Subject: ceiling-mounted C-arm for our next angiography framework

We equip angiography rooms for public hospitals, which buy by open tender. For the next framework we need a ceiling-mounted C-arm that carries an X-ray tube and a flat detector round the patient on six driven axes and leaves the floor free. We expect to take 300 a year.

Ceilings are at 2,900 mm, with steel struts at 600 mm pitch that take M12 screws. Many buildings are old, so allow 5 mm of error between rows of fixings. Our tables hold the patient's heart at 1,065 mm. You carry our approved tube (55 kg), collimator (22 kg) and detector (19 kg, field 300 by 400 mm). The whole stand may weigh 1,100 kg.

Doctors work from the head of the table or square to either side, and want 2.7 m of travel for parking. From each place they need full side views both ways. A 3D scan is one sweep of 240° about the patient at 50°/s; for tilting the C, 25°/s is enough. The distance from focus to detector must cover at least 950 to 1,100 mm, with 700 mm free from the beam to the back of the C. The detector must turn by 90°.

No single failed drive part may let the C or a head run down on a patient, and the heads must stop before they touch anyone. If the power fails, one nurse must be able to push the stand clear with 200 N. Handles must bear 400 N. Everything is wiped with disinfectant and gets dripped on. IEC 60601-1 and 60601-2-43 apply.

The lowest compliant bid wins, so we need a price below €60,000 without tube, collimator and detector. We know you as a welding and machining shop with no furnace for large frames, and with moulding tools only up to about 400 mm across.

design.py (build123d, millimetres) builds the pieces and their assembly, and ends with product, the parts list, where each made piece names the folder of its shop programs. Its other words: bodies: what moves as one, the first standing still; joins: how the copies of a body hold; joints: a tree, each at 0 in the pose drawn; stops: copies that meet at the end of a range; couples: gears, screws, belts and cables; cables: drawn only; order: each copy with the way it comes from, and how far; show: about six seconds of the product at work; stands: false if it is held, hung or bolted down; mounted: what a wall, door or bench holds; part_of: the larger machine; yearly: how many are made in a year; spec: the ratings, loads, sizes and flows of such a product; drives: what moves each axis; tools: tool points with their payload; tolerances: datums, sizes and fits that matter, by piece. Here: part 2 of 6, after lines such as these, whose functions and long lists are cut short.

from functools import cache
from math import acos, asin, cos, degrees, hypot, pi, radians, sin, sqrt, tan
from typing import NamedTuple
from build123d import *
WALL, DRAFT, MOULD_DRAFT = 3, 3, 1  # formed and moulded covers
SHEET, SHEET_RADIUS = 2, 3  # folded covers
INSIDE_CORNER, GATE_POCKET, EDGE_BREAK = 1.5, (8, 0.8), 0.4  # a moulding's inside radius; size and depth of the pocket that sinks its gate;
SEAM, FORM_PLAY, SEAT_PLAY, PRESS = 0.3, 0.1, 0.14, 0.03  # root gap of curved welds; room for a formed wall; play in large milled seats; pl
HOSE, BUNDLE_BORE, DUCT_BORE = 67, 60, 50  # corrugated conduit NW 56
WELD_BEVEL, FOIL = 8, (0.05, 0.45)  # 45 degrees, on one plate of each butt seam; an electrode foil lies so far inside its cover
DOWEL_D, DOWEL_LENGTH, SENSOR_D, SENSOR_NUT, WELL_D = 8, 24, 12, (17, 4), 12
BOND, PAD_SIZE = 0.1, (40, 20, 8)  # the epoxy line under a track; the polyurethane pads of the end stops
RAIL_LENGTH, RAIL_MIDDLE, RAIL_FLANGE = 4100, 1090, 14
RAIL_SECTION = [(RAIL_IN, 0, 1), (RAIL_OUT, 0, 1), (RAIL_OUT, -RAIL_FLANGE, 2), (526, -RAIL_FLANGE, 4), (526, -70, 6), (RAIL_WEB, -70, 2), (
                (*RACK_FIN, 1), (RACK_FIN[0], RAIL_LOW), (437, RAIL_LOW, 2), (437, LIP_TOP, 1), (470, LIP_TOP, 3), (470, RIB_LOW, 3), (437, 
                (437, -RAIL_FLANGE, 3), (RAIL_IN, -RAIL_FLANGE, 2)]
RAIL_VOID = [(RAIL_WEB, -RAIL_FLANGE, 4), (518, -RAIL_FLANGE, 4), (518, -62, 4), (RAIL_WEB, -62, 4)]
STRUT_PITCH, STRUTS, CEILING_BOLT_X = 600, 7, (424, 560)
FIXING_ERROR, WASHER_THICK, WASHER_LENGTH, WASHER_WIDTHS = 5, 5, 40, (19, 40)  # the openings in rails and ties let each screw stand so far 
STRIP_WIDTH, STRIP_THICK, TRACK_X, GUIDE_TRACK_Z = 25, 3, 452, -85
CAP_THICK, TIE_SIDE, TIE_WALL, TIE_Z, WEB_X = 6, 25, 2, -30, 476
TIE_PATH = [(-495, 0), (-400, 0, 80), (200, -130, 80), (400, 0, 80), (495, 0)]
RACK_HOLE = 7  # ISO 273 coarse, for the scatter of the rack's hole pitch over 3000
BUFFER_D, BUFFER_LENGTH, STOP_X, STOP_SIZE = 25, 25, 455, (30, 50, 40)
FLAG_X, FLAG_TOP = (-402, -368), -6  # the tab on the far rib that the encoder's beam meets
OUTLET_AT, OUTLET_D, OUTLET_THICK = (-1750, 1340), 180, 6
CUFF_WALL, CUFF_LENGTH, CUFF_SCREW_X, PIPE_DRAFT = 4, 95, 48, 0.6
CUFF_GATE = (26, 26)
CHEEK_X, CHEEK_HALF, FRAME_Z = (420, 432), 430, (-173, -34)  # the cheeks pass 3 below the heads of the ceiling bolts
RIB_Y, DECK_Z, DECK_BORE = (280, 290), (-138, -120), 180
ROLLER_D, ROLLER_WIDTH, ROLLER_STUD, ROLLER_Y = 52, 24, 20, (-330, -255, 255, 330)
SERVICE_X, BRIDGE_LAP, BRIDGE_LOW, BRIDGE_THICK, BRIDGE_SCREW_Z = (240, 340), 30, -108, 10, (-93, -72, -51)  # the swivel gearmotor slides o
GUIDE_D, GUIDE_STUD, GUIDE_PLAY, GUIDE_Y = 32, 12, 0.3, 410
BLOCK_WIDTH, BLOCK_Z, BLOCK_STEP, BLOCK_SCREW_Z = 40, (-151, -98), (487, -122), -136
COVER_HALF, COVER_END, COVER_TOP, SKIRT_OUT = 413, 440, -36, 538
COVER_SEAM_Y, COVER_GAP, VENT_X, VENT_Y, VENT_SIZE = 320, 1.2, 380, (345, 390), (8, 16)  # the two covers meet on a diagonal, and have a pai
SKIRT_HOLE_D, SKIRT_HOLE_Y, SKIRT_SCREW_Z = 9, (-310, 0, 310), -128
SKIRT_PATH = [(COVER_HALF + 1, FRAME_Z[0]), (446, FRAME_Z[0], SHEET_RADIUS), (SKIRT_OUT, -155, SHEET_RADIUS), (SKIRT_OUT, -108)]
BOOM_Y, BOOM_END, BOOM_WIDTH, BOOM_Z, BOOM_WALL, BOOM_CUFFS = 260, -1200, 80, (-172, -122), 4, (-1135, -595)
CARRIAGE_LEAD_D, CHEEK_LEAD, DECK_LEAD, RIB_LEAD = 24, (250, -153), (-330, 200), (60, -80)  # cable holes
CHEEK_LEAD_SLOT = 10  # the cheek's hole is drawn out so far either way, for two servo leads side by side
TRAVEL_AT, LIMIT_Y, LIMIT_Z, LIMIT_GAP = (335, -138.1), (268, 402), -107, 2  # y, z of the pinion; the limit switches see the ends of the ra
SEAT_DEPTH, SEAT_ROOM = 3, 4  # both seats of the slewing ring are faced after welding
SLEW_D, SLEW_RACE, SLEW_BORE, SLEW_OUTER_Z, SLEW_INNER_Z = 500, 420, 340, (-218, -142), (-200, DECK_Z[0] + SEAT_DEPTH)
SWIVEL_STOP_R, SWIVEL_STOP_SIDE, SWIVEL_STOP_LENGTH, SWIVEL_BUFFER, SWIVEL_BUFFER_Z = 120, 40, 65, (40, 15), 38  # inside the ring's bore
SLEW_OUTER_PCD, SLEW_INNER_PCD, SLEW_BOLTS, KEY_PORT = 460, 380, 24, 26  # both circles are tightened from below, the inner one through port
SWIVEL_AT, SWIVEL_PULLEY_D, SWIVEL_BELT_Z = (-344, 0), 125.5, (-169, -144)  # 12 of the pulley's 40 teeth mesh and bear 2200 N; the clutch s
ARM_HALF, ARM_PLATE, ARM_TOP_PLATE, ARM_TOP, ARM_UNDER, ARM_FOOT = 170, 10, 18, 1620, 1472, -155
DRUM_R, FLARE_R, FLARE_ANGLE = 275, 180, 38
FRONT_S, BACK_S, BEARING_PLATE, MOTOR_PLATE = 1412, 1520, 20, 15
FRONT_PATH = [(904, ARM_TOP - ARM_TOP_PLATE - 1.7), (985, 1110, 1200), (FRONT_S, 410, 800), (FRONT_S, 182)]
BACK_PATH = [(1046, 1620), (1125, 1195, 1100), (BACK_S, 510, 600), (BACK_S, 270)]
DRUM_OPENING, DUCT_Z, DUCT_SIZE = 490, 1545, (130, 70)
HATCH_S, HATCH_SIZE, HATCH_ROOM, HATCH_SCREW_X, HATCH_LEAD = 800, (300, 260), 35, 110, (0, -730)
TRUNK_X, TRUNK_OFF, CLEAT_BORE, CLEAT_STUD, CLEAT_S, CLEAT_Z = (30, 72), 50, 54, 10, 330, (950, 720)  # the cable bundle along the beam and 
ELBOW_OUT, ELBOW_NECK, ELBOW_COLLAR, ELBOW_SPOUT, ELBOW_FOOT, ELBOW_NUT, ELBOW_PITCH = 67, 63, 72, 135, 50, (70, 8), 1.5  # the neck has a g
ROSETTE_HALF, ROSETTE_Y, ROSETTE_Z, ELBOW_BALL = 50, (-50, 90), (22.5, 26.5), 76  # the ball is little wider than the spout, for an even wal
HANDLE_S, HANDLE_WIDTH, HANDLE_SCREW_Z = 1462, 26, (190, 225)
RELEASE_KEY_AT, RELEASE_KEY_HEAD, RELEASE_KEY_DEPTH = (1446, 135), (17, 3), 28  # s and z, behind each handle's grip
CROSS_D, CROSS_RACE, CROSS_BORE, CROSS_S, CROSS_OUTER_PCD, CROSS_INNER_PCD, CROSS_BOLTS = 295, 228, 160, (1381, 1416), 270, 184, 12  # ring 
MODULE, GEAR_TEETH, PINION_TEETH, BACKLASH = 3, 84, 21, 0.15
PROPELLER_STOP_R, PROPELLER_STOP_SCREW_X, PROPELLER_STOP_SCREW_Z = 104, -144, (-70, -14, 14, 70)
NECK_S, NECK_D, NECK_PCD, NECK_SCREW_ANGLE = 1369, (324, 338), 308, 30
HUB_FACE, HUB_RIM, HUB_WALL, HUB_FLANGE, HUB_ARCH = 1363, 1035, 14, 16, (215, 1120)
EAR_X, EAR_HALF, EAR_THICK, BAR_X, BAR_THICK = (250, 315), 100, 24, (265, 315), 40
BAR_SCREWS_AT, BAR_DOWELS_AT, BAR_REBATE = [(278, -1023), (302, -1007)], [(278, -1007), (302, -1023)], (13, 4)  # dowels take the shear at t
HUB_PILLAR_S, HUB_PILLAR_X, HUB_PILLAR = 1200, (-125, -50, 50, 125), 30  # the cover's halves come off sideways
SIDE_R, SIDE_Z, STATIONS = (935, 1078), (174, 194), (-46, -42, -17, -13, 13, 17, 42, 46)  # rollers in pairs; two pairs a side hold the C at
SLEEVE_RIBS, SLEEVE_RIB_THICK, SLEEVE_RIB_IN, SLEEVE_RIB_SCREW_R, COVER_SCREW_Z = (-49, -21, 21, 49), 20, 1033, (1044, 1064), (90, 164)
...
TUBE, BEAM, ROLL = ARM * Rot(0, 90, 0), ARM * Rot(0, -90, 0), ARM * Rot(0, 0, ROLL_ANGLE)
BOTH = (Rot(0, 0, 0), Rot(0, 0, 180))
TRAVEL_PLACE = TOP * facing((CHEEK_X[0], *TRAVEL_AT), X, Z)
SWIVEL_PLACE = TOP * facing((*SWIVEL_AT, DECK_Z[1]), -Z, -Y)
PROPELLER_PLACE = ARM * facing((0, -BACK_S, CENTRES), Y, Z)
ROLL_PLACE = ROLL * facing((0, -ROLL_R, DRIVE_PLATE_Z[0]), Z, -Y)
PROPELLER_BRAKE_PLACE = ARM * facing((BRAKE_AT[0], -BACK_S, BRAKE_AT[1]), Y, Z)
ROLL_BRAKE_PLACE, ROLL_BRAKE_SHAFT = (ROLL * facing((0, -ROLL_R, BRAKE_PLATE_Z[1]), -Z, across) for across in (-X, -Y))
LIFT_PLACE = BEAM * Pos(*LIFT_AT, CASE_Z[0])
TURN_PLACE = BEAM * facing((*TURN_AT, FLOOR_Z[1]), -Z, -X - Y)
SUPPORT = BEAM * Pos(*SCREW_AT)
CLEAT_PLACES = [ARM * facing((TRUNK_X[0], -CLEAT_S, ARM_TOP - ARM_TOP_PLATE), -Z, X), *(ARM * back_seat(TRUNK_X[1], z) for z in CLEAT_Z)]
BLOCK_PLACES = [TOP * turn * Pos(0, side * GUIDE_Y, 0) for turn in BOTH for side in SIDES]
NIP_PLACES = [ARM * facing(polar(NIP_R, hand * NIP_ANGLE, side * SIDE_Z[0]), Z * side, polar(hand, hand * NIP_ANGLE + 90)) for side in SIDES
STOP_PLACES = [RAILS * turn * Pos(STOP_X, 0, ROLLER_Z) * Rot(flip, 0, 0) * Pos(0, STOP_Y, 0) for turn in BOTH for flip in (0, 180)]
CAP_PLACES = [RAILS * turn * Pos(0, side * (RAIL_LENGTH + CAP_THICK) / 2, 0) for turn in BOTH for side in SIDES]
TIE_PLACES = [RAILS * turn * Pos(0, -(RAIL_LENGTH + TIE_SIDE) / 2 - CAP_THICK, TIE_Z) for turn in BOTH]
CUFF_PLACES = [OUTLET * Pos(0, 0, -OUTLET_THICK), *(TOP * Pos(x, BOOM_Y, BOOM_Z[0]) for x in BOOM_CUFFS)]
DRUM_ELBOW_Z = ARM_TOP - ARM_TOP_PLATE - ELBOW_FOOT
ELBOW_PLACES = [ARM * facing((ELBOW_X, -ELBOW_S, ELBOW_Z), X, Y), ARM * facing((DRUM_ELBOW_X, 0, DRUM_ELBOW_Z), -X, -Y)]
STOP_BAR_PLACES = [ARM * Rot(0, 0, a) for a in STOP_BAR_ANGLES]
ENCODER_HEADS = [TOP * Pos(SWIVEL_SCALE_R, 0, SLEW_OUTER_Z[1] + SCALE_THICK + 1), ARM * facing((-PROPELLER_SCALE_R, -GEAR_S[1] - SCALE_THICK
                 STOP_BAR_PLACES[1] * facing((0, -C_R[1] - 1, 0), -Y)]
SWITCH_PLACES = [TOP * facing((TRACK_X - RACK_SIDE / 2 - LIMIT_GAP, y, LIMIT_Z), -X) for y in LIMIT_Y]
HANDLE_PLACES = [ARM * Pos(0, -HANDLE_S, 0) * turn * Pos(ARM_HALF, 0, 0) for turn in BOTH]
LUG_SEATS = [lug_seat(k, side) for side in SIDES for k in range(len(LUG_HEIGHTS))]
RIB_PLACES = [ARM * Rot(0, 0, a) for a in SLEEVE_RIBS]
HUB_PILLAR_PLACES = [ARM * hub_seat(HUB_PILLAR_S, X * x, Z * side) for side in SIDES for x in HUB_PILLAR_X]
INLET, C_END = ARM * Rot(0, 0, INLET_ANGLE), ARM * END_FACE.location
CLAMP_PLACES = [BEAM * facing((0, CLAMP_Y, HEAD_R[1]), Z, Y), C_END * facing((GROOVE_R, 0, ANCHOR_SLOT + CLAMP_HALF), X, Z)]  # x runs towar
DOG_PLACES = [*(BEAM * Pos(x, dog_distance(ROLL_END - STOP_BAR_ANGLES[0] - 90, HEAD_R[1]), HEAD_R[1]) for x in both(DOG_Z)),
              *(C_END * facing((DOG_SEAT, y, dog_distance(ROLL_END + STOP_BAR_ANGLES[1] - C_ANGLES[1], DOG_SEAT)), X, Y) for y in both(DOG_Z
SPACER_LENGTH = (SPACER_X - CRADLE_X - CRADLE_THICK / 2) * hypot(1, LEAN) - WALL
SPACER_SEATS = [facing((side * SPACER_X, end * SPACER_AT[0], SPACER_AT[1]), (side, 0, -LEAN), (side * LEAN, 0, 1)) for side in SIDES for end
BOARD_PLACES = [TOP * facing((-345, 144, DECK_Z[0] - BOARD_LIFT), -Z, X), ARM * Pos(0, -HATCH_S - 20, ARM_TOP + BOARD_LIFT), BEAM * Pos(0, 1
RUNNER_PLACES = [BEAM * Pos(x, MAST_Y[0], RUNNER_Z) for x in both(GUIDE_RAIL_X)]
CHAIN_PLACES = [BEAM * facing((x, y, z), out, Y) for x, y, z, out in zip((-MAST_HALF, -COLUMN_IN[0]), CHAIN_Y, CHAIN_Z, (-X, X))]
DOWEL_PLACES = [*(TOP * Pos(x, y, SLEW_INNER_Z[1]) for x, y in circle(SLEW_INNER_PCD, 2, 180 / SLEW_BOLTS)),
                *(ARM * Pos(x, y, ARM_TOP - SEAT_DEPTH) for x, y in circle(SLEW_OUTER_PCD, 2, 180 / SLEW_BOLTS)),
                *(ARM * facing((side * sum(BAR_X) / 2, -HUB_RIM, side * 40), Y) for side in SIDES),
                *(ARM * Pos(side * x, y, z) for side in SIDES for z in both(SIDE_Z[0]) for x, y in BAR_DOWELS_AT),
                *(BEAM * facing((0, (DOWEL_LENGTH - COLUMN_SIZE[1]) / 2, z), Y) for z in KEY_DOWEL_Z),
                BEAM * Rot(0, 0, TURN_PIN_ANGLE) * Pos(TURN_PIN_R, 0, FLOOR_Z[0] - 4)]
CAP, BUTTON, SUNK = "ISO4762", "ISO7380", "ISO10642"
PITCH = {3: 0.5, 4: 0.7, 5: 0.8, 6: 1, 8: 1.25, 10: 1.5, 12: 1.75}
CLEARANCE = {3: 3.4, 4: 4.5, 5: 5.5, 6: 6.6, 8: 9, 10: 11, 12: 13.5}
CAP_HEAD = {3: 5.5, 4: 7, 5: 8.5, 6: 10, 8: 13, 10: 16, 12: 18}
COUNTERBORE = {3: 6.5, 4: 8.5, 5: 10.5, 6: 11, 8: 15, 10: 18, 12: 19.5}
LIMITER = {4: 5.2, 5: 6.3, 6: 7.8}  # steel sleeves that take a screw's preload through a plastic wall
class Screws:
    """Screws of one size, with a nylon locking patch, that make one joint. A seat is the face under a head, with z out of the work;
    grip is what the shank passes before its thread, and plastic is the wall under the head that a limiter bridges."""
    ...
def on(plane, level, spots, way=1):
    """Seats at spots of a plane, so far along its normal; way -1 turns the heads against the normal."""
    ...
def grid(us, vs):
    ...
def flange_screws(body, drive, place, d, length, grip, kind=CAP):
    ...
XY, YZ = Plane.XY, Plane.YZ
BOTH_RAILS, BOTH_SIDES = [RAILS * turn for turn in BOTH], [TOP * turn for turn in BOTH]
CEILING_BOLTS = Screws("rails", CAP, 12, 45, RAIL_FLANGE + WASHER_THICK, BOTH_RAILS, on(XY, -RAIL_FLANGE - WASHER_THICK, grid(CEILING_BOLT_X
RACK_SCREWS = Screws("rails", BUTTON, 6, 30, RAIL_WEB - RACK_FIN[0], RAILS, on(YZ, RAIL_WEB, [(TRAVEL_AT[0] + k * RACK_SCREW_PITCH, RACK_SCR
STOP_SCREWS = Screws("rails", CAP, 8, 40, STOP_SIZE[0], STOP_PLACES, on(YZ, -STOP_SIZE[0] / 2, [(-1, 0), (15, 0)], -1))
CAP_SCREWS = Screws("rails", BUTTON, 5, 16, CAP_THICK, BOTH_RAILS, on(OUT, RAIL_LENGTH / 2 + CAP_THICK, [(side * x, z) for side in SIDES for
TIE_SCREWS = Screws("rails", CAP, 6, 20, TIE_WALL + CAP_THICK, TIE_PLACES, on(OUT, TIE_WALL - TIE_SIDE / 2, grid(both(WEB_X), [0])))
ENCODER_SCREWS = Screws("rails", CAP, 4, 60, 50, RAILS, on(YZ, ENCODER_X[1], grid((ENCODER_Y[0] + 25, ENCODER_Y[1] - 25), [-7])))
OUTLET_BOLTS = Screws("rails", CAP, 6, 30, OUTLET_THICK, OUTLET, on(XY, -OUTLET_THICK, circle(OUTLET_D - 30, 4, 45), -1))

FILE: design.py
CUFF_SEATS = on(XY, -CUFF_WALL, grid(both(CUFF_SCREW_X), [0]), -1)
OUTLET_CUFF_SCREWS = Screws("rails", CAP, 4, 10, CUFF_WALL, CUFF_PLACES[0], CUFF_SEATS, plastic=CUFF_WALL)

BOOM_CUFF_SCREWS = Screws("carriage", CAP, 4, 8, CUFF_WALL, CUFF_PLACES[1:], CUFF_SEATS, plastic=CUFF_WALL)
BLOCK_SCREWS = Screws("carriage", CAP, 8, 35, BLOCK_FOOT - CHEEK_X[0], BLOCK_PLACES, on(YZ, CHEEK_X[0], grid(both(10), [BLOCK_SCREW_Z]), -1))
COVER_SCREWS = Screws("carriage", BUTTON, 5, 10, SHEET, BOTH_SIDES, on(XY, FRAME_Z[0] - SHEET, [*grid((-350, -170, 170, 350), [sum(RIB_Y) / 2]), (395, -sum(RIB_Y) / 2)], -1))
SKIRT_SCREWS = Screws("carriage", BUTTON, 5, 10, SHEET, BOTH_SIDES, on(XY, FRAME_Z[0] - SHEET, grid([sum(CHEEK_X) / 2], both(150)), -1) + on(YZ, SKIRT_OUT + SHEET, grid(both(GUIDE_Y), [SKIRT_SCREW_Z])))
DECK_BOLTS = Screws("carriage", CAP, 12, 80, SLEW_INNER_Z[1] - SLEW_INNER_Z[0], TOP, on(XY, SLEW_INNER_Z[0], circle(SLEW_INNER_PCD, SLEW_BOLTS), -1))
BRIDGE_SCREWS = Screws("carriage", CAP, 10, 20, BRIDGE_THICK, BOTH_SIDES,
                       on(OUT, -RIB_Y[1] - BRIDGE_THICK, grid([x + lap for x, lap in zip(SERVICE_X, both(BRIDGE_LAP / 2))], BRIDGE_SCREW_Z), -1))
TRAVEL_SCREWS = flange_screws("carriage", TRAVEL_DRIVE, TRAVEL_PLACE, 5, 20, 12)
SWIVEL_SCREWS = flange_screws("carriage", SWIVEL_DRIVE, SWIVEL_PLACE, 6, 30, DECK_Z[1] - DECK_Z[0], BUTTON)
BOARD_SCREWS = [Screws(body, CAP, 3, 16, BOARD_SIZE[2] + BOARD_LIFT, place, on(XY, BOARD_SIZE[2], BOARD_HOLES)) for body, place in zip(("carriage", "arm", "column"), BOARD_PLACES)]

ARM_BOLTS = Screws("arm", CAP, 12, 35, ARM_TOP_PLATE - SEAT_DEPTH, ARM, on(XY, ARM_TOP - ARM_TOP_PLATE, circle(SLEW_OUTER_PCD, SLEW_BOLTS), -1))
SWIVEL_CAP_SCREWS = Screws("arm", BUTTON, 4, 10, WALL, ARM, on(XY, ARM_UNDER - WALL - 2 * FORM_PLAY, circle(504, 4, 45), -1), plastic=WALL)
HATCH_SCREWS = Screws("arm", BUTTON, 4, 10, WALL, ARM, on(XY, ARM_TOP + HATCH_ROOM + WALL, grid(both(HATCH_SCREW_X), [-HATCH_S])), plastic=WALL)
HANDLE_SCREWS = Screws("arm", CAP, 6, 30, 22, HANDLE_PLACES, on(YZ, 22, grid([0], HANDLE_SCREW_Z)))
ELBOW_SCREWS = Screws("arm", BUTTON, 5, 10, 0, ELBOW_PLACES, [Pos(0, 0, ELBOW_OUT + ELBOW_BALL / 2)])  # each pins its hose's strain-relief cord
BACK_COVER_SCREWS = Screws("arm", BUTTON, 5, 10, WALL, ARM, LUG_SEATS, plastic=WALL)
TOP_CAP_SCREWS = Screws("arm", CAP, 5, 10, WALL, ARM, on(XY, ARM_TOP + WALL, grid(both(100), [-1012])), plastic=WALL)
FOOT_CAP_SCREWS = Screws("arm", CAP, 5, 14, 6, ARM, on(XY, ARM_FOOT - 6, grid(both(135), (-FRONT_S - BEARING_PLATE / 2 - 2, -BACK_S + MOTOR_PLATE / 2)), -1), plastic=6)
CROSS_BOLTS_OUTER = Screws("arm", CAP, 10, 40, 24, ARM, on(OUT, CROSS_S[1] - 24, circle(CROSS_OUTER_PCD, CROSS_BOLTS, 90 / CROSS_BOLTS), -1))
NECK_SCREWS = Screws("arm", BUTTON, 4, 10, WALL, ARM, on(OUT, FRONT_S - WALL, [spot for a in both(NECK_SCREW_ANGLE) for spot in circle(NECK_PCD, 2, a)], -1), plastic=WALL)
PROPELLER_SCREWS = Screws("arm", CAP, 8, 25, 12, PROPELLER_PLACE, on(XY, -12, circle(PROPELLER_DRIVE.pcd, 4, 45), -1))
PROPELLER_BRAKE_SCREWS = Screws("arm", CAP, 6, 25, 12, PROPELLER_BRAKE_PLACE, on(XY, -12, circle(PROPELLER_BRAKE.pcd, 4, 45), -1))
PROPELLER_STOP_SCREWS = Screws("arm", CAP, 12, 35, MOTOR_PLATE, ARM, on(OUT, BACK_S, grid([PROPELLER_STOP_SCREW_X], PROPELLER_STOP_SCREW_Z)))

GEAR_BOLTS = Screws("sleeve", CAP, 10, 140, DOG_RING_S[1] - CROSS_S[0], ARM, on(OUT, DOG_RING_S[1], circle(CROSS_INNER_PCD, CROSS_BOLTS)))
HUB_BOLTS = Screws("sleeve", CAP, 12, 50, 27, ARM, on(OUT, HUB_RIM - 27, grid(both(sum(BAR_X) / 2), (-80, 0, 80)), -1))
BAR_SCREWS = Screws("sleeve", CAP, 10, 40, 20, ARM, [seat for side in SIDES for seat in on(XY, side * SIDE_Z[1], [(hand * x, y) for hand in SIDES for x, y in BAR_SCREWS_AT], side)])
RIB_SCREWS = Screws("sleeve", CAP, 8, 35, 20, RIB_PLACES, [seat for side in SIDES for seat in on(XY, side * SIDE_Z[1], [(0, -r) for r in SLEEVE_RIB_SCREW_R], side)])
STOP_BAR_SCREWS = Screws("sleeve", CAP, 8, 40, 20, STOP_BAR_PLACES, [seat for side in SIDES for seat in on(XY, side * SIDE_Z[1], [(0, -r) for r in STOP_BAR_SCREW_R], side)])
POST_SCREWS = Screws("sleeve", CAP, 10, 40, 20, ROLL, on(XY, -SIDE_Z[1], grid(both(POST_AT[0]), POST_AT[1:]), -1))
PLATE_SCREWS = Screws("sleeve", SUNK, 8, 35, 15, ROLL, on(XY, DRIVE_PLATE_Z[1], grid(both(POST_AT[0]), POST_AT[1:])))
ROLL_SCREWS = flange_screws("sleeve", ROLL_DRIVE, ROLL_PLACE, 6, 20, 7)
ROLL_BRAKE_SCREWS = flange_screws("sleeve", ROLL_BRAKE, ROLL_BRAKE_PLACE, 5, 25, 13)
IDLER_SCREWS = Screws("sleeve", CAP, 12, 100, BRAKE_PLATE_Z[1] - DRIVE_PLATE_Z[1], ROLL, on(XY, BRAKE_PLATE_Z[1], grid(both(IDLER_AT[0]), IDLER_AT[1:])))
NIP_SCREWS = Screws("sleeve", CAP, 6, 35, SIDE_Z[1] - SIDE_Z[0], NIP_PLACES, on(XY, SIDE_Z[1] - SIDE_Z[0], [(-x, 0) for x in NIP_SCREW_X]))
NIP_PLATE_SCREWS = Screws("sleeve", SUNK, 6, 20, NIP_PLATE_THICK, NIP_PLACES, on(XY, NIP_PLATE_THICK, grid(NIP_SCREW_X, [0])))
SLEEVE_SCREWS = Screws("sleeve", BUTTON, 6, 12, WALL, ARM, [Rot(0, 0, a) * crown_seat(side * COVER_SCREW_Z[abs(a) == max(SLEEVE_RIBS)]) for a in SLEEVE_RIBS for side in SIDES],
                       plastic=WALL + FORM_PLAY)
FLANK_SCREWS = Screws("sleeve", BUTTON, 5, 40, FLANK_SPACER + WALL, ARM, [flank_seat(a) for a in both(FLANK_ANGLE)], plastic=WALL)
HUB_COVER_SCREWS = Screws("sleeve", BUTTON, 4, 10, WALL + FORM_PLAY, HUB_PILLAR_PLACES, [Pos(0, 0, HUB_PILLAR + WALL + FORM_PLAY)], plastic=WALL + FORM_PLAY)
MOTOR_COVER_SCREWS = Screws("sleeve", CAP, 5, 14, WALL, ARM, on(XY, -SIDE_Z[1] - WALL, MOTOR_COVER_POSTS, -1), plastic=WALL)
GUARD_SCREWS = Screws("sleeve", CAP, 5, 14, WALL, ARM, on(XY, SIDE_Z[1] + WALL, GUARD_POSTS), plastic=WALL)

LINER_SCREWS = Screws("C", SUNK, 5, 50, C_R[0] - C_DEPTH, ARM, [facing(polar(C_DEPTH, a, side * LINER_RIB_Z), polar(-1, a)) for a in LINER_SCREW_ANGLES for side in SIDES])
INLET_SCREWS = Screws("C", CAP, 6, 65, C_R[0] - C_DEPTH + INLET_EAR, INLET, [facing(polar(C_DEPTH - INLET_EAR, a, LINER_RIB_Z), polar(-1, a)) for a in both(3.6)])
TONGUE_SCREWS = Screws("C", SUNK, 10, 30, CELL_R[0] - C_R[0], ARM, [facing(polar(C_R[0], C_ANGLES[0] + a, z), polar(-1, C_ANGLES[0] + a)) for a in (2, 5) for z in (-90, -45, 45, 90)])
END_CAP_SCREWS = Screws("C", SUNK, 8, 30, CELL_R[0] - C_R[0], C_END, on(YZ, C_R[0], grid((-90, -30, 30, 90), [-END_SPIGOT / 2]), -1))
TRACK_SCREWS = Screws("C", SUNK, 4, 14, 11.3, ARM, [facing(polar(r, a, z), polar(side, a)) for r, side in zip(C_R, both(1)) for a in from_ends(TRACK_SCREW_ANGLE) for z in both(TRACK_Z)])
# The C is drilled for these through the holes of the bonded track
SIDE_TRACK_SCREWS = Screws("C", SUNK, 3, 10, STRIP_THICK + BOND, ARM, [facing(polar(SIDE_TRACK_SCREW[0], a, side * SIDE_TRACK_Z[1]), Z * side) for side in SIDES for a in from_ends(SIDE_TRACK_SCREW[1])])
BELT_SCREWS = Screws("C", SUNK, 5, 20, CLAMP_Z[1], CLAMP_PLACES, on(XY, CLAMP_Z[1], grid(CLAMP_SCREW_X, both(CLAMP_SCREW_Y))))
ANCHOR_SCREWS = Screws("C", CAP, 6, 20, TENSIONER_THICK / 2, CLAMP_PLACES[1], on(XY, -TENSIONER_THICK / 2, grid([0], both(TENSIONER_SCREW_Y))))
JACK_SCREWS = Screws("C", CAP, 6, 25, ANCHOR_SLOT + 6, CLAMP_PLACES[1], on(YZ, CLAMP_HALF + ANCHOR_SLOT + 6, grid(both(BELT_Z), [JACK_Z])))
DOG_SCREWS = Screws("C", CAP, 8, 25, 11, DOG_PLACES, on(XY, 11, grid(both(DOG_SCREW_X), [0])))
TUBE_BOLTS = Screws("C", CAP, 10, 100, 82, TUBE, on(XY, CRADLE_TOP - TUBE_FOOT, grid(both(CRADLE_X), both(TUBE_BOLT_Y)), -1))
COLLIMATOR_SCREWS = Screws("C", CAP, 6, 20, 10, TUBE, on(XY, TUBE_PORT - 10, grid(both(COLLIMATOR_SIDE / 2 + 14), both(50)), -1))
DOSE_METER_SCREWS = Screws("C", CAP, 4, 30, DOSE_METER[1], TUBE, on(XY, COLLIMATOR_FACE - DOSE_METER[1], grid(*[both(DOSE_METER[0] / 2 - 8)] * 2), -1))
TUBE_COVER_SCREWS = Screws("C", CAP, 5, 45, SPACER_LENGTH + WALL, TUBE, SPACER_SEATS, plastic=WALL)
MAST_SCREWS = Screws("C", SUNK, 8, 35, HEAD_R[1] - HEAD_R[0], BEAM, on(XY, HEAD_R[1], grid(both(MAST_PORT_X), MAST_PORT_Y)))
CASE_SCREWS = Screws("C", SUNK, 6, 30, HEAD_R[1] - HEAD_R[0], BEAM, on(XY, HEAD_R[1], grid(both(75), (0, 88))))
GUIDE_SCREWS = Screws("C", CAP, 6, 25, 13, BEAM, on(OUT, 13 - MAST_Y[0], grid(both(GUIDE_RAIL_X), range(GUIDE_RAIL_Z[0] + GUIDE_END, GUIDE_RAIL_Z[1], GUIDE_PITCH))))
LIFT_STOP_SCREWS = Screws("C", CAP, 10, 30, 18, BEAM, on(OUT, -MAST_Y[1] - 18, [(sum(LIFT_STOP_X) / 2 + x, sum(LIFT_STOP_Z) / 2) for x in both(11)], -1))
FIXED_CHAIN_SCREWS = Screws("C", CAP, 4, 20, CHAIN_FOOT[2], CHAIN_PLACES[0], on(XY, CHAIN_FOOT[2], grid(both(CHAIN_SCREW_X), [0])))
LIFT_SCREWS = flange_screws("C", LIFT_DRIVE, LIFT_PLACE, 4, 25, CASE_FLOOR - CASE_Z[0])
SUPPORT_SCREWS = Screws("C", CAP, 4, 20, 10, SUPPORT, on(XY, CASE_Z[0] - 10, circle(SUPPORT_PCD, 4, 45), -1))
HOUSING_SCREWS = Screws("C", BUTTON, 4, 10, SHEET, BEAM, [turn * seat for turn in BOTH for seat in on(YZ, HEAD_HALF + SHEET, grid(both(75), [sum(HEAD_R) / 2]))]
                        + on(OUT, -HEAD_Y[1] - SHEET, grid(both(85), [sum(HEAD_R) / 2]), -1))

COLLAR_SCREWS = Screws("C", BUTTON, 4, 10, SHEET, [BEAM * turn for turn in BOTH], on(YZ, HEAD_HALF + SHEET, grid(both(75), [HOUSING_Z[0] + COLLAR_THICK / 2])))

RUNNER_SCREWS = Screws("column", SUNK, 6, 16, 8, RUNNER_PLACES, on(OUT, COLUMN_SIZE[1] / 2 + MAST_Y[0], grid(*(both(size / 2) for size in RUNNER_HOLES))))
KEY_SCREWS = Screws("column", SUNK, 6, 20, 8, BEAM, on(OUT, COLUMN_SIZE[1] / 2, grid(both(9), [RUNNER_Z])))
MOVING_CHAIN_SCREWS = Screws("column", SUNK, 4, 14, 5, CHAIN_PLACES[1], on(XY, -5, grid(both(CHAIN_SCREW_X), [0]), -1))
NUT_SCREWS = Screws("column", CAP, 5, 25, NUT_FLANGE[1], SUPPORT, on(XY, NUT_Z[0] - NUT_FLANGE[1], circle(41, 4, 45), -1))
BRACKET_SCREWS = Screws("column", SUNK, 6, 20, 8, BEAM, on(OUT, -COLUMN_SIZE[1] / 2, [(SCREW_AT[0] + x, sum(NUT_Z) / 2 + z) for x, z in grid(both(16), both(9))], -1))
FLOOR_SCREWS = Screws("column", CAP, 6, 20, 5, BEAM, on(XY, FLOOR_Z[1] - 5, grid(both(COLUMN_PORT[0]), both(COLUMN_PORT[1])), -1))
TURN_SCREWS = flange_screws("column", TURN_DRIVE, TURN_PLACE, 4, 20, 12)
TURN_INNER_SCREWS = Screws("column", CAP, 5, 25, 16, BEAM, on(XY, FLOOR_Z[0] - 16, circle((TURN_RACE + TURN_BORE) / 2, 6), -1))
CONE_POSTS = grid(both(CONE_POST[0]), both(CONE_POST[1]))
CONE_SCREWS = Screws("column", BUTTON, 4, 10, WALL, BEAM, on(XY, CONE_Z[1], CONE_POSTS), plastic=WALL)
CONE_POST_SCREWS = Screws("column", CAP, 4, 20, 12, BEAM, on(XY, FLOOR_Z[0], CONE_POSTS, -1))

EARTH_SCREWS = [Screws(body, CAP, 5, 10, 1, frames, [seat * Pos(0, 0, 1)]) for body, frames, seat in (
    ("rails", BOTH_RAILS, facing((CEILING_BOLT_X[0], 1700, -RAIL_FLANGE), -Z, -X)), ("carriage", TOP, facing((-300, 255, DECK_Z[0]), -Z, -X)),
    ("arm", ARM, facing((-70, -180, ARM_TOP - ARM_TOP_PLATE), -Z, Y)), ("C", ARM, facing(polar(C_R[0] - 0.05, 71, -90), polar(-1, 71), Z)))]
EARTH_PLACES = [place * Pos(0, 0, -1) for screws in EARTH_SCREWS for place in screws.places]

TURN_OUTER_SCREWS = Screws("detector", CAP, 5, 14, 4, BEAM, on(XY, PLATE_Z[1] - 4, circle((TURN_RACE + TURN_D) / 2, 6), -1))
PANEL_SCREWS = Screws("detector", CAP, 6, 50, 40, BEAM, on(XY, PANEL_Z[1] - 40, grid(both(PANEL_SIZE[0] / 2 - 14), both(PANEL_SIZE[1] / 2 - 14)), -1))
GRID_SCREWS = Screws("detector", CAP, 4, 16, GRID_GUIDE_THICK, BEAM, on(XY, PANEL_Z[0] - GRID_GUIDE_THICK, grid(both(GRID_GUIDE_X[1] - 7), both(150)), -1))
GRID_STOPS = Screws("detector", CAP, 4, 8, 0, BEAM, on(XY, PANEL_Z[0], grid(both(100), [(GRID_SIZE[1] + CAP_HEAD[4]) / 2]), -1))
DETECTOR_CAP_X = DETECTOR_SIZE[0] / 2 - (DETECTOR_Z[1] - sum(PLATE_Z) / 2) * LEAN
DETECTOR_CAP_SCREWS = Screws("detector", BUTTON, 4, 10, WALL, BEAM, [facing((side * DETECTOR_CAP_X, y, sum(PLATE_Z) / 2), (side, 0, -LEAN)) for side in SIDES for y in both(150)], plastic=WALL)


# ---------------------------------------------------------------- outlines and features
def rounded(points, close=True):
    """The wire through corners, with an arc at each one that has a radius."""
    corners, runs, edges = [Vector(p[0], p[1]) for p in points], [], []
    for k, (point, corner) in enumerate(zip(points, corners)):
        if len(point) < 3:
            runs.append([corner])
            continue
        a, b = (corners[k - 1] - corner).normalized(), (corners[(k + 1) % len(corners)] - corner).normalized()
        half, r = acos(a.dot(b)) / 2, point[2]
        runs.append([corner + a * (r / tan(half)), corner + (a + b).normalized() * (r / sin(half) - r), corner + b * (r / tan(half))])
    for run, after in zip(runs, runs[1:] + [runs[0] if close else None]):
        if len(run) == 3:
            edges.append(Edge.make_three_point_arc(*run))
        if after and (after[0] - run[-1]).length > 1e-5:
            edges.append(Edge.make_line(run[-1], after[0]))
    return Wire(edges)


def outline(points, *holes):
    return Face(rounded(points), [rounded(hole) for hole in holes])


def shifted(path, by):
    """A path moved to its left."""
    ways = [(Vector(*b[:2]) - Vector(*a[:2])).normalized() for a, b in zip(path, path[1:])]
    moved = []
    for point, a, b in zip(path, ways[:1] + ways, ways + ways[-1:]):
        spot = Vector(*point[:2]) + Z.cross(a + b) * (by / (1 + a.dot(b)))
        moved.append((spot.X, spot.Y, *(r - by * (1 if a.cross(b).Z > 0 else -1) for r in point[2:])))
    return moved


def band(path, thickness):
    """The section of a sheet that lies to the left of a path."""
    return outline(path + shifted(path, thickness)[::-1])


def box(us, vs, radius=None):
    return [(u, v, radius) if radius else (u, v) for u, v in ((us[0], vs[0]), (us[1], vs[0]), (us[1], vs[1]), (us[0], vs[1]))]


def sector(radii, angles):
    """Part of a ring in the plane of the C."""
    inner, outer = (Edge.make_three_point_arc(*(polar(r, a) for a in (angles[0], sum(angles) / 2, angles[1]))) for r in radii)
    return Face(Wire([inner, Edge.make_line(inner @ 1, outer @ 1), outer, Edge.make_line(outer @ 0, inner @ 0)]))


def crowned(half, crown, corner, depth, inset=0):
    """A cover's section: a crown with its apex at the origin, round corners, and drafted sides that run to v = depth."""
    turn, lean = asin((half - corner) / (crown - corner)), radians(90 - DRAFT)
    centre = Vector(half - corner, crown - (crown - corner) * cos(turn))
    right = [centre + Vector(sin(a), -cos(a)) * (corner - inset) for a in (turn, (turn + lean) / 2, lean)]
    right.append(Vector(right[2].X + (depth - right[2].Y) * LEAN, depth))
    left = [Vector(-p.X, p.Y) for p in right]
    return Face(Wire([Edge.make_three_point_arc(left[0], (0, inset), right[0]), Edge.make_three_point_arc(*right[:3]), Edge.make_line(*right[2:]),
                      Edge.make_line(right[3], left[3]), Edge.make_line(left[3], left[2]), Edge.make_three_point_arc(*left[2::-1])]))


def prism(section, span, plane=XY, mode=Mode.ADD):
    """Extrudes a section, or a list of corners, over a span of a plane's normal."""
    face = outline(section) if isinstance(section, list) else section
    return extrude(plane.offset(span[0]) * face, span[1] - span[0], dir=plane.z_dir, mode=mode)


def disc(d, span, spots=((0, 0),), plane=XY, mode=Mode.ADD):
    with Locations(*on(plane, sum(span) / 2, spots)):
        Cylinder(d / 2, abs(span[1] - span[0]), mode=mode)


def lathe(profile, plane=XY, mode=Mode.ADD):
    """Revolves corners (radius, level) about a plane's normal."""
    face = outline(profile) if isinstance(profile, list) else profile
    revolve(plane.location * (Plane.XZ * face), Axis(plane.origin, plane.z_dir), mode=mode)


def arc(section, angles, mode=Mode.ADD):
    """Sweeps a section (radius, z) round the isocentre."""
    revolve(Rot(0, 0, angles[0] - 90) * (Plane.XZ * section), Axis.Z, angles[1] - angles[0], mode=mode)


def bores(seats, d, top, bottom):
    with Locations(*(seat * Pos(0, 0, (top + bottom) / 2) for seat in seats)):
        Cylinder(d / 2, top - bottom, mode=CUT)


def clear(screws, frame, sunk=0, past=1):
    """Clearance holes; sunk is the depth of a counterbore."""
    seats, d = screws.seats(frame), screws.d
    bores(seats, round(LIMITER[d] + 0.3, 1) if screws.plastic else CLEARANCE[d], 1, -screws.grip - past)
    if sunk:
        bores(seats, COUNTERBORE[d], sunk, 0)
    if screws.kind == SUNK:
        with Locations(*(seat * Pos(0, 0, 0.3) for seat in seats)):
            Cone(0.5 * d, 1.12 * d + 0.3, 0.62 * d + 0.3, align=(Align.CENTER, Align.CENTER, Align.MAX), mode=CUT)


def tapped(screws, frame, depth=None):
    """Tapped holes, four pitches deeper than the screws reach."""
    bores(screws.seats(frame), screws.d, 1.5 - screws.grip, -screws.grip - depth if depth else -screws.length - 4 * PITCH[screws.d])


def wells(screws, inset, depth):
    """Drafted wells with rounded floors that take a cover's screws down to the frame; inset gives the wall round them."""
    radius = WELL_D / 2 + inset
    foot = (radius, 0) if inset else (radius, 0, INSIDE_CORNER)
    for seat in screws.seats(ARM):
        lathe([(0, 0), foot, (radius + depth * tan(radians(MOULD_DRAFT)), depth), (0, depth)], Plane(seat * Pos(0, 0, -inset)), CUT)


def round_well_roots(room):
    """Blends the wells' walls into the roof of a cover's inside."""
    fillet([edge for wire in room.faces().sort_by(Axis.Z)[-1].inner_wires() for edge in wire.edges()], INSIDE_CORNER)


def gate_pocket(spot, plane=XY):
    """Keeps the stump of a sprue below the face that seats."""
    disc(GATE_POCKET[0], both(GATE_POCKET[1]), [spot], plane, CUT)


def slot(d, travel):
    right, left = (Edge.make_three_point_arc((side * travel, -side * d / 2), (side * (travel + d / 2), 0), (side * travel, side * d / 2)) for side in SIDES)
    return Face(Wire([right, Edge.make_line(right @ 1, left @ 0), left, Edge.make_line(left @ 1, right @ 0)]))


def drive_slots(drive, screws, spot, travel, angle=0):
    """The slots for a belt drive's pilot and its four screws, along the line of centres."""
    frame = Pos(*spot) * Rot(0, 0, angle)
    return [frame * slot(drive.pilot + 0.3, travel), *(frame * Pos(*corner) * slot(CLEARANCE[screws.d], travel) for corner in circle(drive.pcd, 4, 45))]


def swivel_slots():
    return drive_slots(SWIVEL_DRIVE, SWIVEL_SCREWS, SWIVEL_AT, SWIVEL_SLOT)


def turn_slots():
    return drive_slots(TURN_DRIVE, TURN_SCREWS, TURN_AT, TURN_SLOT, 45)


def sensor_holes(frame):
    """Tapped M12 x 1 for barrel sensors."""
    bores([frame.inverse() * place for place in ENCODER_HEADS + SWITCH_PLACES], SENSOR_D, 45, 0)


def dowel_holes(frame, depth=DOWEL_LENGTH / 2 + 4, places=DOWEL_PLACES):
    bores([frame.inverse() * place for place in places], DOWEL_D, depth, -depth)


def tray(size, corner, edge, span, inset=0, past=0):
    """The drafted body of a formed tray, from its rim at span[0] to its floor at span[1]; past carries it on beyond the rim."""
    way, side = (1 if span[1] > span[0] else -1), past * LEAN - inset * hypot(1, LEAN)
    with BuildPart() as body:
        with BuildSketch(Plane((0, 0, span[0] - way * past), x_dir=X, z_dir=Z * way)):
            RectangleRounded(size[0] + 2 * side, size[1] + 2 * side, corner + side)
        extrude(amount=abs(span[1] - span[0]) + past - inset, taper=DRAFT)
        fillet(body.edges().group_by(Axis((0, 0, 0), Z * way))[-1], edge - inset)
    return body.part


def flared(paths, span, inset=0, plane=XY, rows=80):
    """A smooth body along a plane's normal, whose half width, half height and corner radius follow three paths."""
    def reader(path):
        wire = rounded(path, close=False)
        spots = [wire @ (k / 300) for k in range(301)]
        return lambda s: next(a.Y + (b.Y - a.Y) * (s - a.X) / (b.X - a.X) for a, b in zip(spots, spots[1:]) if b.X >= s or b is spots[-1])  # the last straight runs on

    def diagonal(s):
        w, h, r = (read(s) for read in outer)
        return (w + h) / sqrt(2) - r * (sqrt(2) - 1)

    def corner(s):
        within = diagonal(s) - inset * hypot(1, (diagonal(s + 1) - diagonal(s - 1)) / 2)
        return ((wide(s) + high(s)) / sqrt(2) - within) / (sqrt(2) - 1)

    outer, wide, high = [reader(path) for path in paths], reader(shifted(paths[0], -inset)), reader(shifted(paths[1], -inset))
    guide = rounded(paths[0], close=False)
    levels = [(guide @ (0.02 + 0.96 * k / rows)).X for k in range(rows + 1)]
    sections = [(s, wide(s), high(s), corner(s)) for s in levels]
    quarter = Face.make_surface_from_array_of_points([[(w - r + r * u, h - r + r * v, s) for u, v in circle(2, 40)[:11]] for s, w, h, r in sections], tol=0.05)
    flank, back = (quarter.edges().sort_by(Axis.Z)[1:3].sort_by(axis)[-1] for axis in (Axis.X, Axis.Y))
    half = [quarter, quarter.mirror(YZ), Face.make_surface_from_curves(flank, flank.mirror(OUT)), Face.make_surface_from_curves(back, back.mirror(YZ))]
    skin = Shell([*half, *(face.rotate(Axis.Z, 180) for face in half)])
    rims = skin.edges().sort_by(Axis.Z)
    solid = Solid(Shell([*skin.faces(), Face(Wire(rims[:8])), Face(Wire(rims[-8:]))]))
    with BuildPart() as body:
        add(plane * solid)
        prism(box(both(600), both(600)), span, plane, KEEP)
    return body.part


def spur(teeth, module=MODULE):
    """An involute gear's section at 20 degrees, with a tooth on +x."""
    pitch, pressure = module * teeth / 2, radians(20)
    base, root, tip = pitch * cos(pressure), pitch - 1.25 * module, pitch + module
    involute = lambda r: tan(acos(min(base / r, 1))) - acos(min(base / r, 1))
    half = lambda r: (pi * module / 2 - BACKLASH) / (2 * pitch) + involute(pitch) - involute(r)
    spot = lambda r, a: Vector(r * cos(a), r * sin(a))
    low, edges = max(base, root), []
    for a in (2 * pi * k / teeth for k in range(teeth)):
        for side in SIDES:
            edges.append(Edge.make_three_point_arc(*(spot(r, a + side * half(r)) for r in (low, (low + tip) / 2, tip))))
            if low > root:
                edges.append(Edge.make_line(spot(root, a + side * half(low)), spot(low, a + side * half(low))))
        edges.append(Edge.make_three_point_arc(spot(tip, a - half(tip)), spot(tip, a), spot(tip, a + half(tip))))
        edges.append(Edge.make_three_point_arc(spot(root, a + half(low)), spot(root, a + pi / teeth), spot(root, a + 2 * pi / teeth - half(low))))
    return Face(Wire(edges))


# ---------------------------------------------------------------- rails
def make_ceiling_rail():
    with BuildPart() as rail:
        prism(outline(RAIL_SECTION, RAIL_VOID), both(RAIL_LENGTH / 2), OUT)
        for y in STRUT_Y:
            prism(Pos(CEILING_BOLT_X[0], y) * Rot(0, 0, 90) * slot(CLEARANCE[12], FIXING_ERROR), (-RAIL_FLANGE - 1, 1), mode=CUT)
        disc(CLEARANCE[12] + 2 * FIXING_ERROR, (-RAIL_FLANGE - 1, 1), grid(CEILING_BOLT_X[1:], STRUT_Y), mode=CUT)
        bores(RACK_SCREWS.seats(RAILS), RACK_HOLE, 1, -RACK_SCREWS.grip - 1)
        tapped(EARTH_SCREWS[0], RAILS, RAIL_FLANGE)
        tapped(STOP_SCREWS, RAILS)
        tapped(CAP_SCREWS, RAILS)
        tapped(TIE_SCREWS, RAILS)
        tapped(ENCODER_SCREWS, BOTH_RAILS[1])
    return rail.part


def rail_washer(width):
    with BuildPart() as washer:
        prism(box(both(width / 2), both(WASHER_LENGTH / 2), 2), (-WASHER_THICK, 0))
        disc(CLEARANCE[12], (-WASHER_THICK, 0), mode=CUT)
    return washer.part


def make_slot_washer():
    """Bridges a slot of a rail's inner row."""
    return rail_washer(WASHER_WIDTHS[0])


def make_wide_washer():
    """Covers a round opening of a rail's outer row."""
    return rail_washer(WASHER_WIDTHS[1])


def make_rail_strip():
    with BuildPart() as strip:
        Box(STRIP_WIDTH, RAIL_LENGTH, STRIP_THICK)
    return strip.part


def make_rail_cap():
    with BuildPart() as cap:
        prism(RAIL_SECTION[:10] + RAIL_SECTION[-2:], both(CAP_THICK / 2), OUT)
        clear(CAP_SCREWS, CAP_PLACES[0])
        clear(TIE_SCREWS, CAP_PLACES[0])
    return cap.part


def make_rail_tie():
    with BuildPart() as tie:
        with BuildSketch(YZ.offset(TIE_PATH[0][0])):
            Rectangle(TIE_SIDE, TIE_SIDE)
            Rectangle(TIE_SIDE - 2 * TIE_WALL, TIE_SIDE - 2 * TIE_WALL, mode=CUT)
        sweep(path=rounded(TIE_PATH, close=False))
        clear(TIE_SCREWS, TIE_PLACES[0], sunk=TIE_SIDE)
        for d, low in ((CLEARANCE[6], -TIE_SIDE), (COUNTERBORE[6], TIE_WALL - TIE_SIDE / 2)):  # one end is slotted, to follow the rails' gauge
            prism(Pos(WEB_X, 0) * slot(d, FIXING_ERROR), (low, TIE_SIDE), OUT, CUT)
    return tie.part


def make_rail_stop():
    with BuildPart() as stop:
        Box(*STOP_SIZE)
        clear(STOP_SCREWS, STOP_PLACES[0])
        disc(6, (STOP_SIZE[1] / 2 - 14, STOP_SIZE[1] / 2), plane=OUT, mode=CUT)
    return stop.part


def make_outlet_plate():
    with BuildPart() as plate:
        with BuildSketch():
            Circle(OUTLET_D / 2)
            Circle(BUNDLE_BORE / 2, mode=CUT)
        extrude(amount=-OUTLET_THICK)
        clear(OUTLET_BOLTS, OUTLET)
        tapped(OUTLET_CUFF_SCREWS, OUTLET)
    return plate.part


def make_hose_cuff():
    bore, lean = HOSE / 2 + 0.2, (CUFF_LENGTH - CUFF_WALL) * tan(radians(PIPE_DRAFT))
    with BuildPart() as cuff:
        with BuildSketch():
            SlotOverall(2 * CUFF_SCREW_X + 20, BOOM_WIDTH)
        extrude(amount=-CUFF_WALL, taper=DRAFT)
        lathe([(bore - 2, -1), (bore - 2, -CUFF_WALL), (bore, -CUFF_WALL, 1), (bore + lean, -CUFF_LENGTH), (bore + CUFF_WALL - lean, -CUFF_LENGTH, 1),
               (bore + CUFF_WALL, -CUFF_WALL, 1), (bore + CUFF_WALL + 1.5, -CUFF_WALL), (bore + CUFF_WALL + 1.5, -1)])
        lathe([(0, 0), (BUNDLE_BORE / 2, 0), (BUNDLE_BORE / 2 + 0.5, -2 * CUFF_WALL), (0, -2 * CUFF_WALL)], mode=CUT)
        clear(OUTLET_CUFF_SCREWS, CUFF_PLACES[0])
        gate_pocket(CUFF_GATE)
    return cuff.part

# ---------------------------------------------------------------- carriage
def make_carriage_deck():
    with BuildPart() as deck:
        with BuildSketch(XY.offset(DECK_Z[0])):
            Rectangle(2 * CHEEK_X[0], 2 * RIB_Y[0])
            Circle(DECK_BORE / 2, mode=CUT)
        extrude(amount=DECK_Z[1] - DECK_Z[0])
        lathe(box([d / 2 for d in DECK_SEAT], (DECK_Z[0], SLEW_INNER_Z[1])), mode=CUT)
        for opening in swivel_slots():
            prism(opening, DECK_Z, mode=CUT)
        disc(2 * CARRIAGE_LEAD_D, DECK_Z, [DECK_LEAD], mode=CUT)
        tapped(DECK_BOLTS, TOP)
        disc(CLEARANCE[10], DECK_Z, grid(both(SWIVEL_AT[0]), both(80)), mode=CUT)  # tooling holes
        tapped(EARTH_SCREWS[1], TOP, DECK_Z[1] - DECK_Z[0])
        tapped(BOARD_SCREWS[0], TOP)
        sensor_holes(TOP)
        dowel_holes(TOP)
    return deck.part


def make_carriage_cheek():
    with BuildPart() as cheek:
        prism(box(both(CHEEK_HALF), FRAME_Z, 4), CHEEK_X, YZ)
        disc(ROLLER_STUD, CHEEK_X, ROLLER_SPOTS, YZ, CUT)
        disc(TRAVEL_DRIVE.pilot, CHEEK_X, [TRAVEL_AT], YZ, CUT)
        prism(Pos(-CHEEK_LEAD[0], CHEEK_LEAD[1]) * slot(CARRIAGE_LEAD_D, CHEEK_LEAD_SLOT), CHEEK_X, YZ, CUT)
        clear(TRAVEL_SCREWS, TOP)
        clear(BLOCK_SCREWS, TOP)
        tapped(SKIRT_SCREWS, TOP)
        sensor_holes(TOP)
    return cheek.part


def make_carriage_rib():
    with BuildPart() as rib:
        prism(box(both(CHEEK_X[0]), (FRAME_Z[0], COVER_TOP)), (-RIB_Y[1], -RIB_Y[0]), OUT)
        prism(box(FLAG_X, (COVER_TOP - 5, FLAG_TOP), 3), (-RIB_Y[1], -RIB_Y[0]), OUT)
        disc(2 * CARRIAGE_LEAD_D, (-RIB_Y[1], -RIB_Y[0]), [RIB_LEAD], OUT, CUT)
        prism(box(SERVICE_X, (DECK_Z[1], 0), 10), (-RIB_Y[1], -RIB_Y[0]), OUT, CUT)
        tapped(COVER_SCREWS, TOP)
        tapped(BRIDGE_SCREWS, TOP)
    return rib.part


def make_rib_bridge():
    """Carries the rib's load across its service gap."""
    with BuildPart() as bridge:
        prism(box([x + lap for x, lap in zip(SERVICE_X, both(BRIDGE_LAP))], (BRIDGE_LOW, COVER_TOP), 4), (-RIB_Y[1] - BRIDGE_THICK, -RIB_Y[1]), OUT)
        clear(BRIDGE_SCREWS, TOP)
    return bridge.part


def make_swivel_stop():
    """Two hang from the deck and carry the buffers; the third stands on the arm."""
    half = SWIVEL_STOP_SIDE / 2
    with BuildPart() as stop:
        prism(box(both(half), both(half)), (0, SWIVEL_STOP_LENGTH))
        disc(8, (0, half), [(0, SWIVEL_BUFFER_Z)], YZ, CUT)
    return stop.part


def make_cable_boom():
    with BuildPart() as boom:
        with BuildSketch(YZ.offset(BOOM_END)):
            with Locations((BOOM_Y, sum(BOOM_Z) / 2)):
                RectangleRounded(BOOM_WIDTH, BOOM_Z[1] - BOOM_Z[0], 2 * BOOM_WALL)
            offset(amount=-BOOM_WALL, mode=CUT)
        extrude(amount=-CHEEK_X[1] - BOOM_END)
        disc(BUNDLE_BORE, (BOOM_Z[0], BOOM_Z[0] + 2 * BOOM_WALL), grid(BOOM_CUFFS, [BOOM_Y]), mode=CUT)
        tapped(BOOM_CUFF_SCREWS, TOP)
    return boom.part


def make_guide_block():
    with BuildPart() as block:
        prism([(BLOCK_FOOT, BLOCK_Z[0]), (SKIRT_OUT, BLOCK_Z[0]), (SKIRT_OUT, BLOCK_Z[1]), (BLOCK_STEP[0], BLOCK_Z[1]), BLOCK_STEP, (BLOCK_FOOT, BLOCK_STEP[1])], both(BLOCK_WIDTH / 2), OUT)
        disc(GUIDE_STUD, (BLOCK_Z[1] - 30, BLOCK_Z[1]), [(GUIDE_X, 0)], mode=CUT)
        tapped(BLOCK_SCREWS, BLOCK_PLACES[0])
        tapped(SKIRT_SCREWS, BLOCK_PLACES[0])
    return block.part


def make_guide_shim():
    with BuildPart() as shim:
        prism(box(both(BLOCK_WIDTH / 2), (BLOCK_Z[0], BLOCK_STEP[1]), 2), (CHEEK_X[1], BLOCK_FOOT), YZ)
        clear(BLOCK_SCREWS, BLOCK_PLACES[0])
    return shim.part


def make_carriage_cover():
    seam = [(2 * side * COVER_HALF, COVER_GAP / 2 - 2 * side * COVER_SEAM_Y) for side in SIDES]
    with BuildPart() as cover:
        prism(band([(-COVER_END, FRAME_Z[0]), (COVER_END - SHEET, FRAME_Z[0], SHEET_RADIUS), (COVER_END - SHEET, COVER_TOP)], -SHEET), both(COVER_HALF), YZ)
        prism([*seam, (seam[1][0], seam[0][1])], SLEW_OUTER_Z, mode=CUT)
        disc(SLEW_D + 10, SLEW_OUTER_Z, mode=CUT)
        for spot in grid(both(VENT_X), VENT_Y):
            prism(Pos(*spot) * slot(*VENT_SIZE), SLEW_OUTER_Z, mode=CUT)
        clear(COVER_SCREWS, TOP)
    return cover.part


def make_right_skirt():
    with BuildPart() as skirt:
        prism(band(SKIRT_PATH, -SHEET), both(CHEEK_HALF), OUT)
        disc(SKIRT_HOLE_D, (SKIRT_OUT, SKIRT_OUT + SHEET), grid(SKIRT_HOLE_Y, [SKIRT_SCREW_Z]), YZ, CUT)
        clear(SKIRT_SCREWS, TOP)
    return skirt.part


def make_left_skirt():
    """The right skirt, notched for the cable boom."""
    (x0, z0, _), (x1, z1, _) = SKIRT_PATH[1:3]
    slope = Plane((x0, 0, z0), x_dir=(x1 - x0, 0, z1 - z0), z_dir=(z0 - z1, 0, x1 - x0))
    with BuildPart() as skirt:
        add(make_right_skirt())
        prism(box((3, 200), [dy - BOOM_Y for dy in both(BOOM_WIDTH / 2 + 6)], 4), both(100), slope, CUT)
    return skirt.part


# ---------------------------------------------------------------- L-arm
def arm_plan(inset, back):
    """The path of the arm's +x side seen from above: along the beam, out through the flare and round the drum."""
    a = radians(FLARE_ANGLE)
    path = [(ARM_HALF, -back), (ARM_HALF, (ARM_HALF * cos(a) - DRUM_R) / sin(a), FLARE_R), (DRUM_R * tan(pi / 4 + a / 2), DRUM_R, DRUM_R), (0, DRUM_R)]
    return shifted(path, inset)


def keyhole(back):
    half = arm_plan(ARM_PLATE + SEAM / 2, back)[:-1]
    return half + [(-p[0], *p[1:]) for p in half[::-1]]


def reach(path, z):
    """How far out the first straight of a path is at a height."""
    (s0, z0), (s1, z1, *_) = path[:2]
    return s0 + (s1 - s0) * (z - z0) / (z1 - z0)


def bevel(edges):
    """The groove of a butt weld, down to a root face of 2 in a 10 mm plate, more in a thicker one. The bead that fills it is not drawn"""
    chamfer(list(edges), WELD_BEVEL)


def side_view():
    return [(-DRUM_R - 1, ARM_TOP), *BACK_PATH[:-1], (BACK_S, ARM_FOOT), (FRONT_S, ARM_FOOT), *FRONT_PATH[-2:0:-1], (reach(FRONT_PATH, ARM_UNDER), ARM_UNDER, 6), (-DRUM_R - 1, ARM_UNDER)]


def arm_side():
    with BuildPart() as side:
        prism(band(arm_plan(0, BACK_S + 10), ARM_PLATE), (ARM_FOOT - 1, ARM_TOP + 1))
        prism(side_view(), both(2 * DRUM_R), PROFILE, KEEP)
        tapped(HANDLE_SCREWS, ARM)
        disc(SENSOR_D, both(DRUM_R), [RELEASE_KEY_AT], PROFILE, CUT)
    return side.part


def break_side_edges(side):
    """All round the outer skin, but for the seam on the drum."""
    skin = rounded(arm_plan(0, BACK_S), close=False)
    outer = [face for face in side.faces() if skin.distance_to((abs(face.position_at(0.5, 0.5).X), face.position_at(0.5, 0.5).Y, 0)) < 0.01]
    edges = [edge for face in outer for edge in face.outer_wire().edges()]
    chamfer([edge for edge in edges if edges.count(edge) == 1 and abs(edge.center().X) > 1], EDGE_BREAK)


def make_right_arm_side():
    """Its seam with the left side is bevelled on the inside, and welded through the drum's opening."""
    with BuildPart() as side:
        add(arm_side())
        break_side_edges(side)
        bevel(side.faces().sort_by(Axis.X)[0].edges().sort_by(Axis.Y)[:1])
    return side.part


def left_arm_side():
    """The right side mirrored, with a window in the drum for the hose elbow."""
    with BuildPart() as side:
        add(arm_side().mirror(YZ))
        prism(sector((DRUM_R - 20, DRUM_R + 20), [a - 90 for a in both(8)]), [DRUM_ELBOW_Z + z for z in both(ELBOW_COLLAR / 2 + 1)], mode=CUT)
    return side.part


def make_left_arm_side():
    with BuildPart() as side:
        add(left_arm_side())
        break_side_edges(side)
    return side.part


def arm_web(path, thickness):
    """The arm's front or back, rolled to its S-curve, with a window for the cables."""
    along = Vector(0, path[0][0] - path[1][0], path[1][1] - path[0][1])
    with BuildPart() as web:
        prism(band(path, thickness), both(ARM_IN), PROFILE)
        with BuildSketch(Plane((0, -reach(path, DUCT_Z), DUCT_Z), x_dir=X, z_dir=along.cross(X))):
            RectangleRounded(*DUCT_SIZE, 25)
        extrude(amount=2 * ARM_PLATE, both=True, mode=CUT)
    return web.part


def web_seams(web, path):
    """The outer edges of a web along both its sides."""
    skin = PROFILE * rounded(path, close=False)
    seams = [(edge, edge @ 0.5) for edge in web.edges()]
    return [edge for edge, p in seams if skin.distance_to((0, p.Y, p.Z)) < 0.01 and abs(p.X) > ARM_IN - 1]


def make_arm_front():
    with BuildPart() as front:
        add(arm_web(FRONT_PATH, ARM_PLATE))
        bevel(web_seams(front, FRONT_PATH))
    return front.part


def make_arm_back():
    with BuildPart() as back:
        add(arm_web(BACK_PATH, -ARM_PLATE))
        bevel(web_seams(back, BACK_PATH))
        bores([ARM.inverse() * place for place in CLEAT_PLACES[1:]], CLEAT_STUD, 1, -ARM_PLATE - 1)
    return back.part


def top_outline():
    return keyhole(reach(shifted(BACK_PATH, -ARM_PLATE - SEAM / 3), ARM_TOP - WELD_BEVEL))
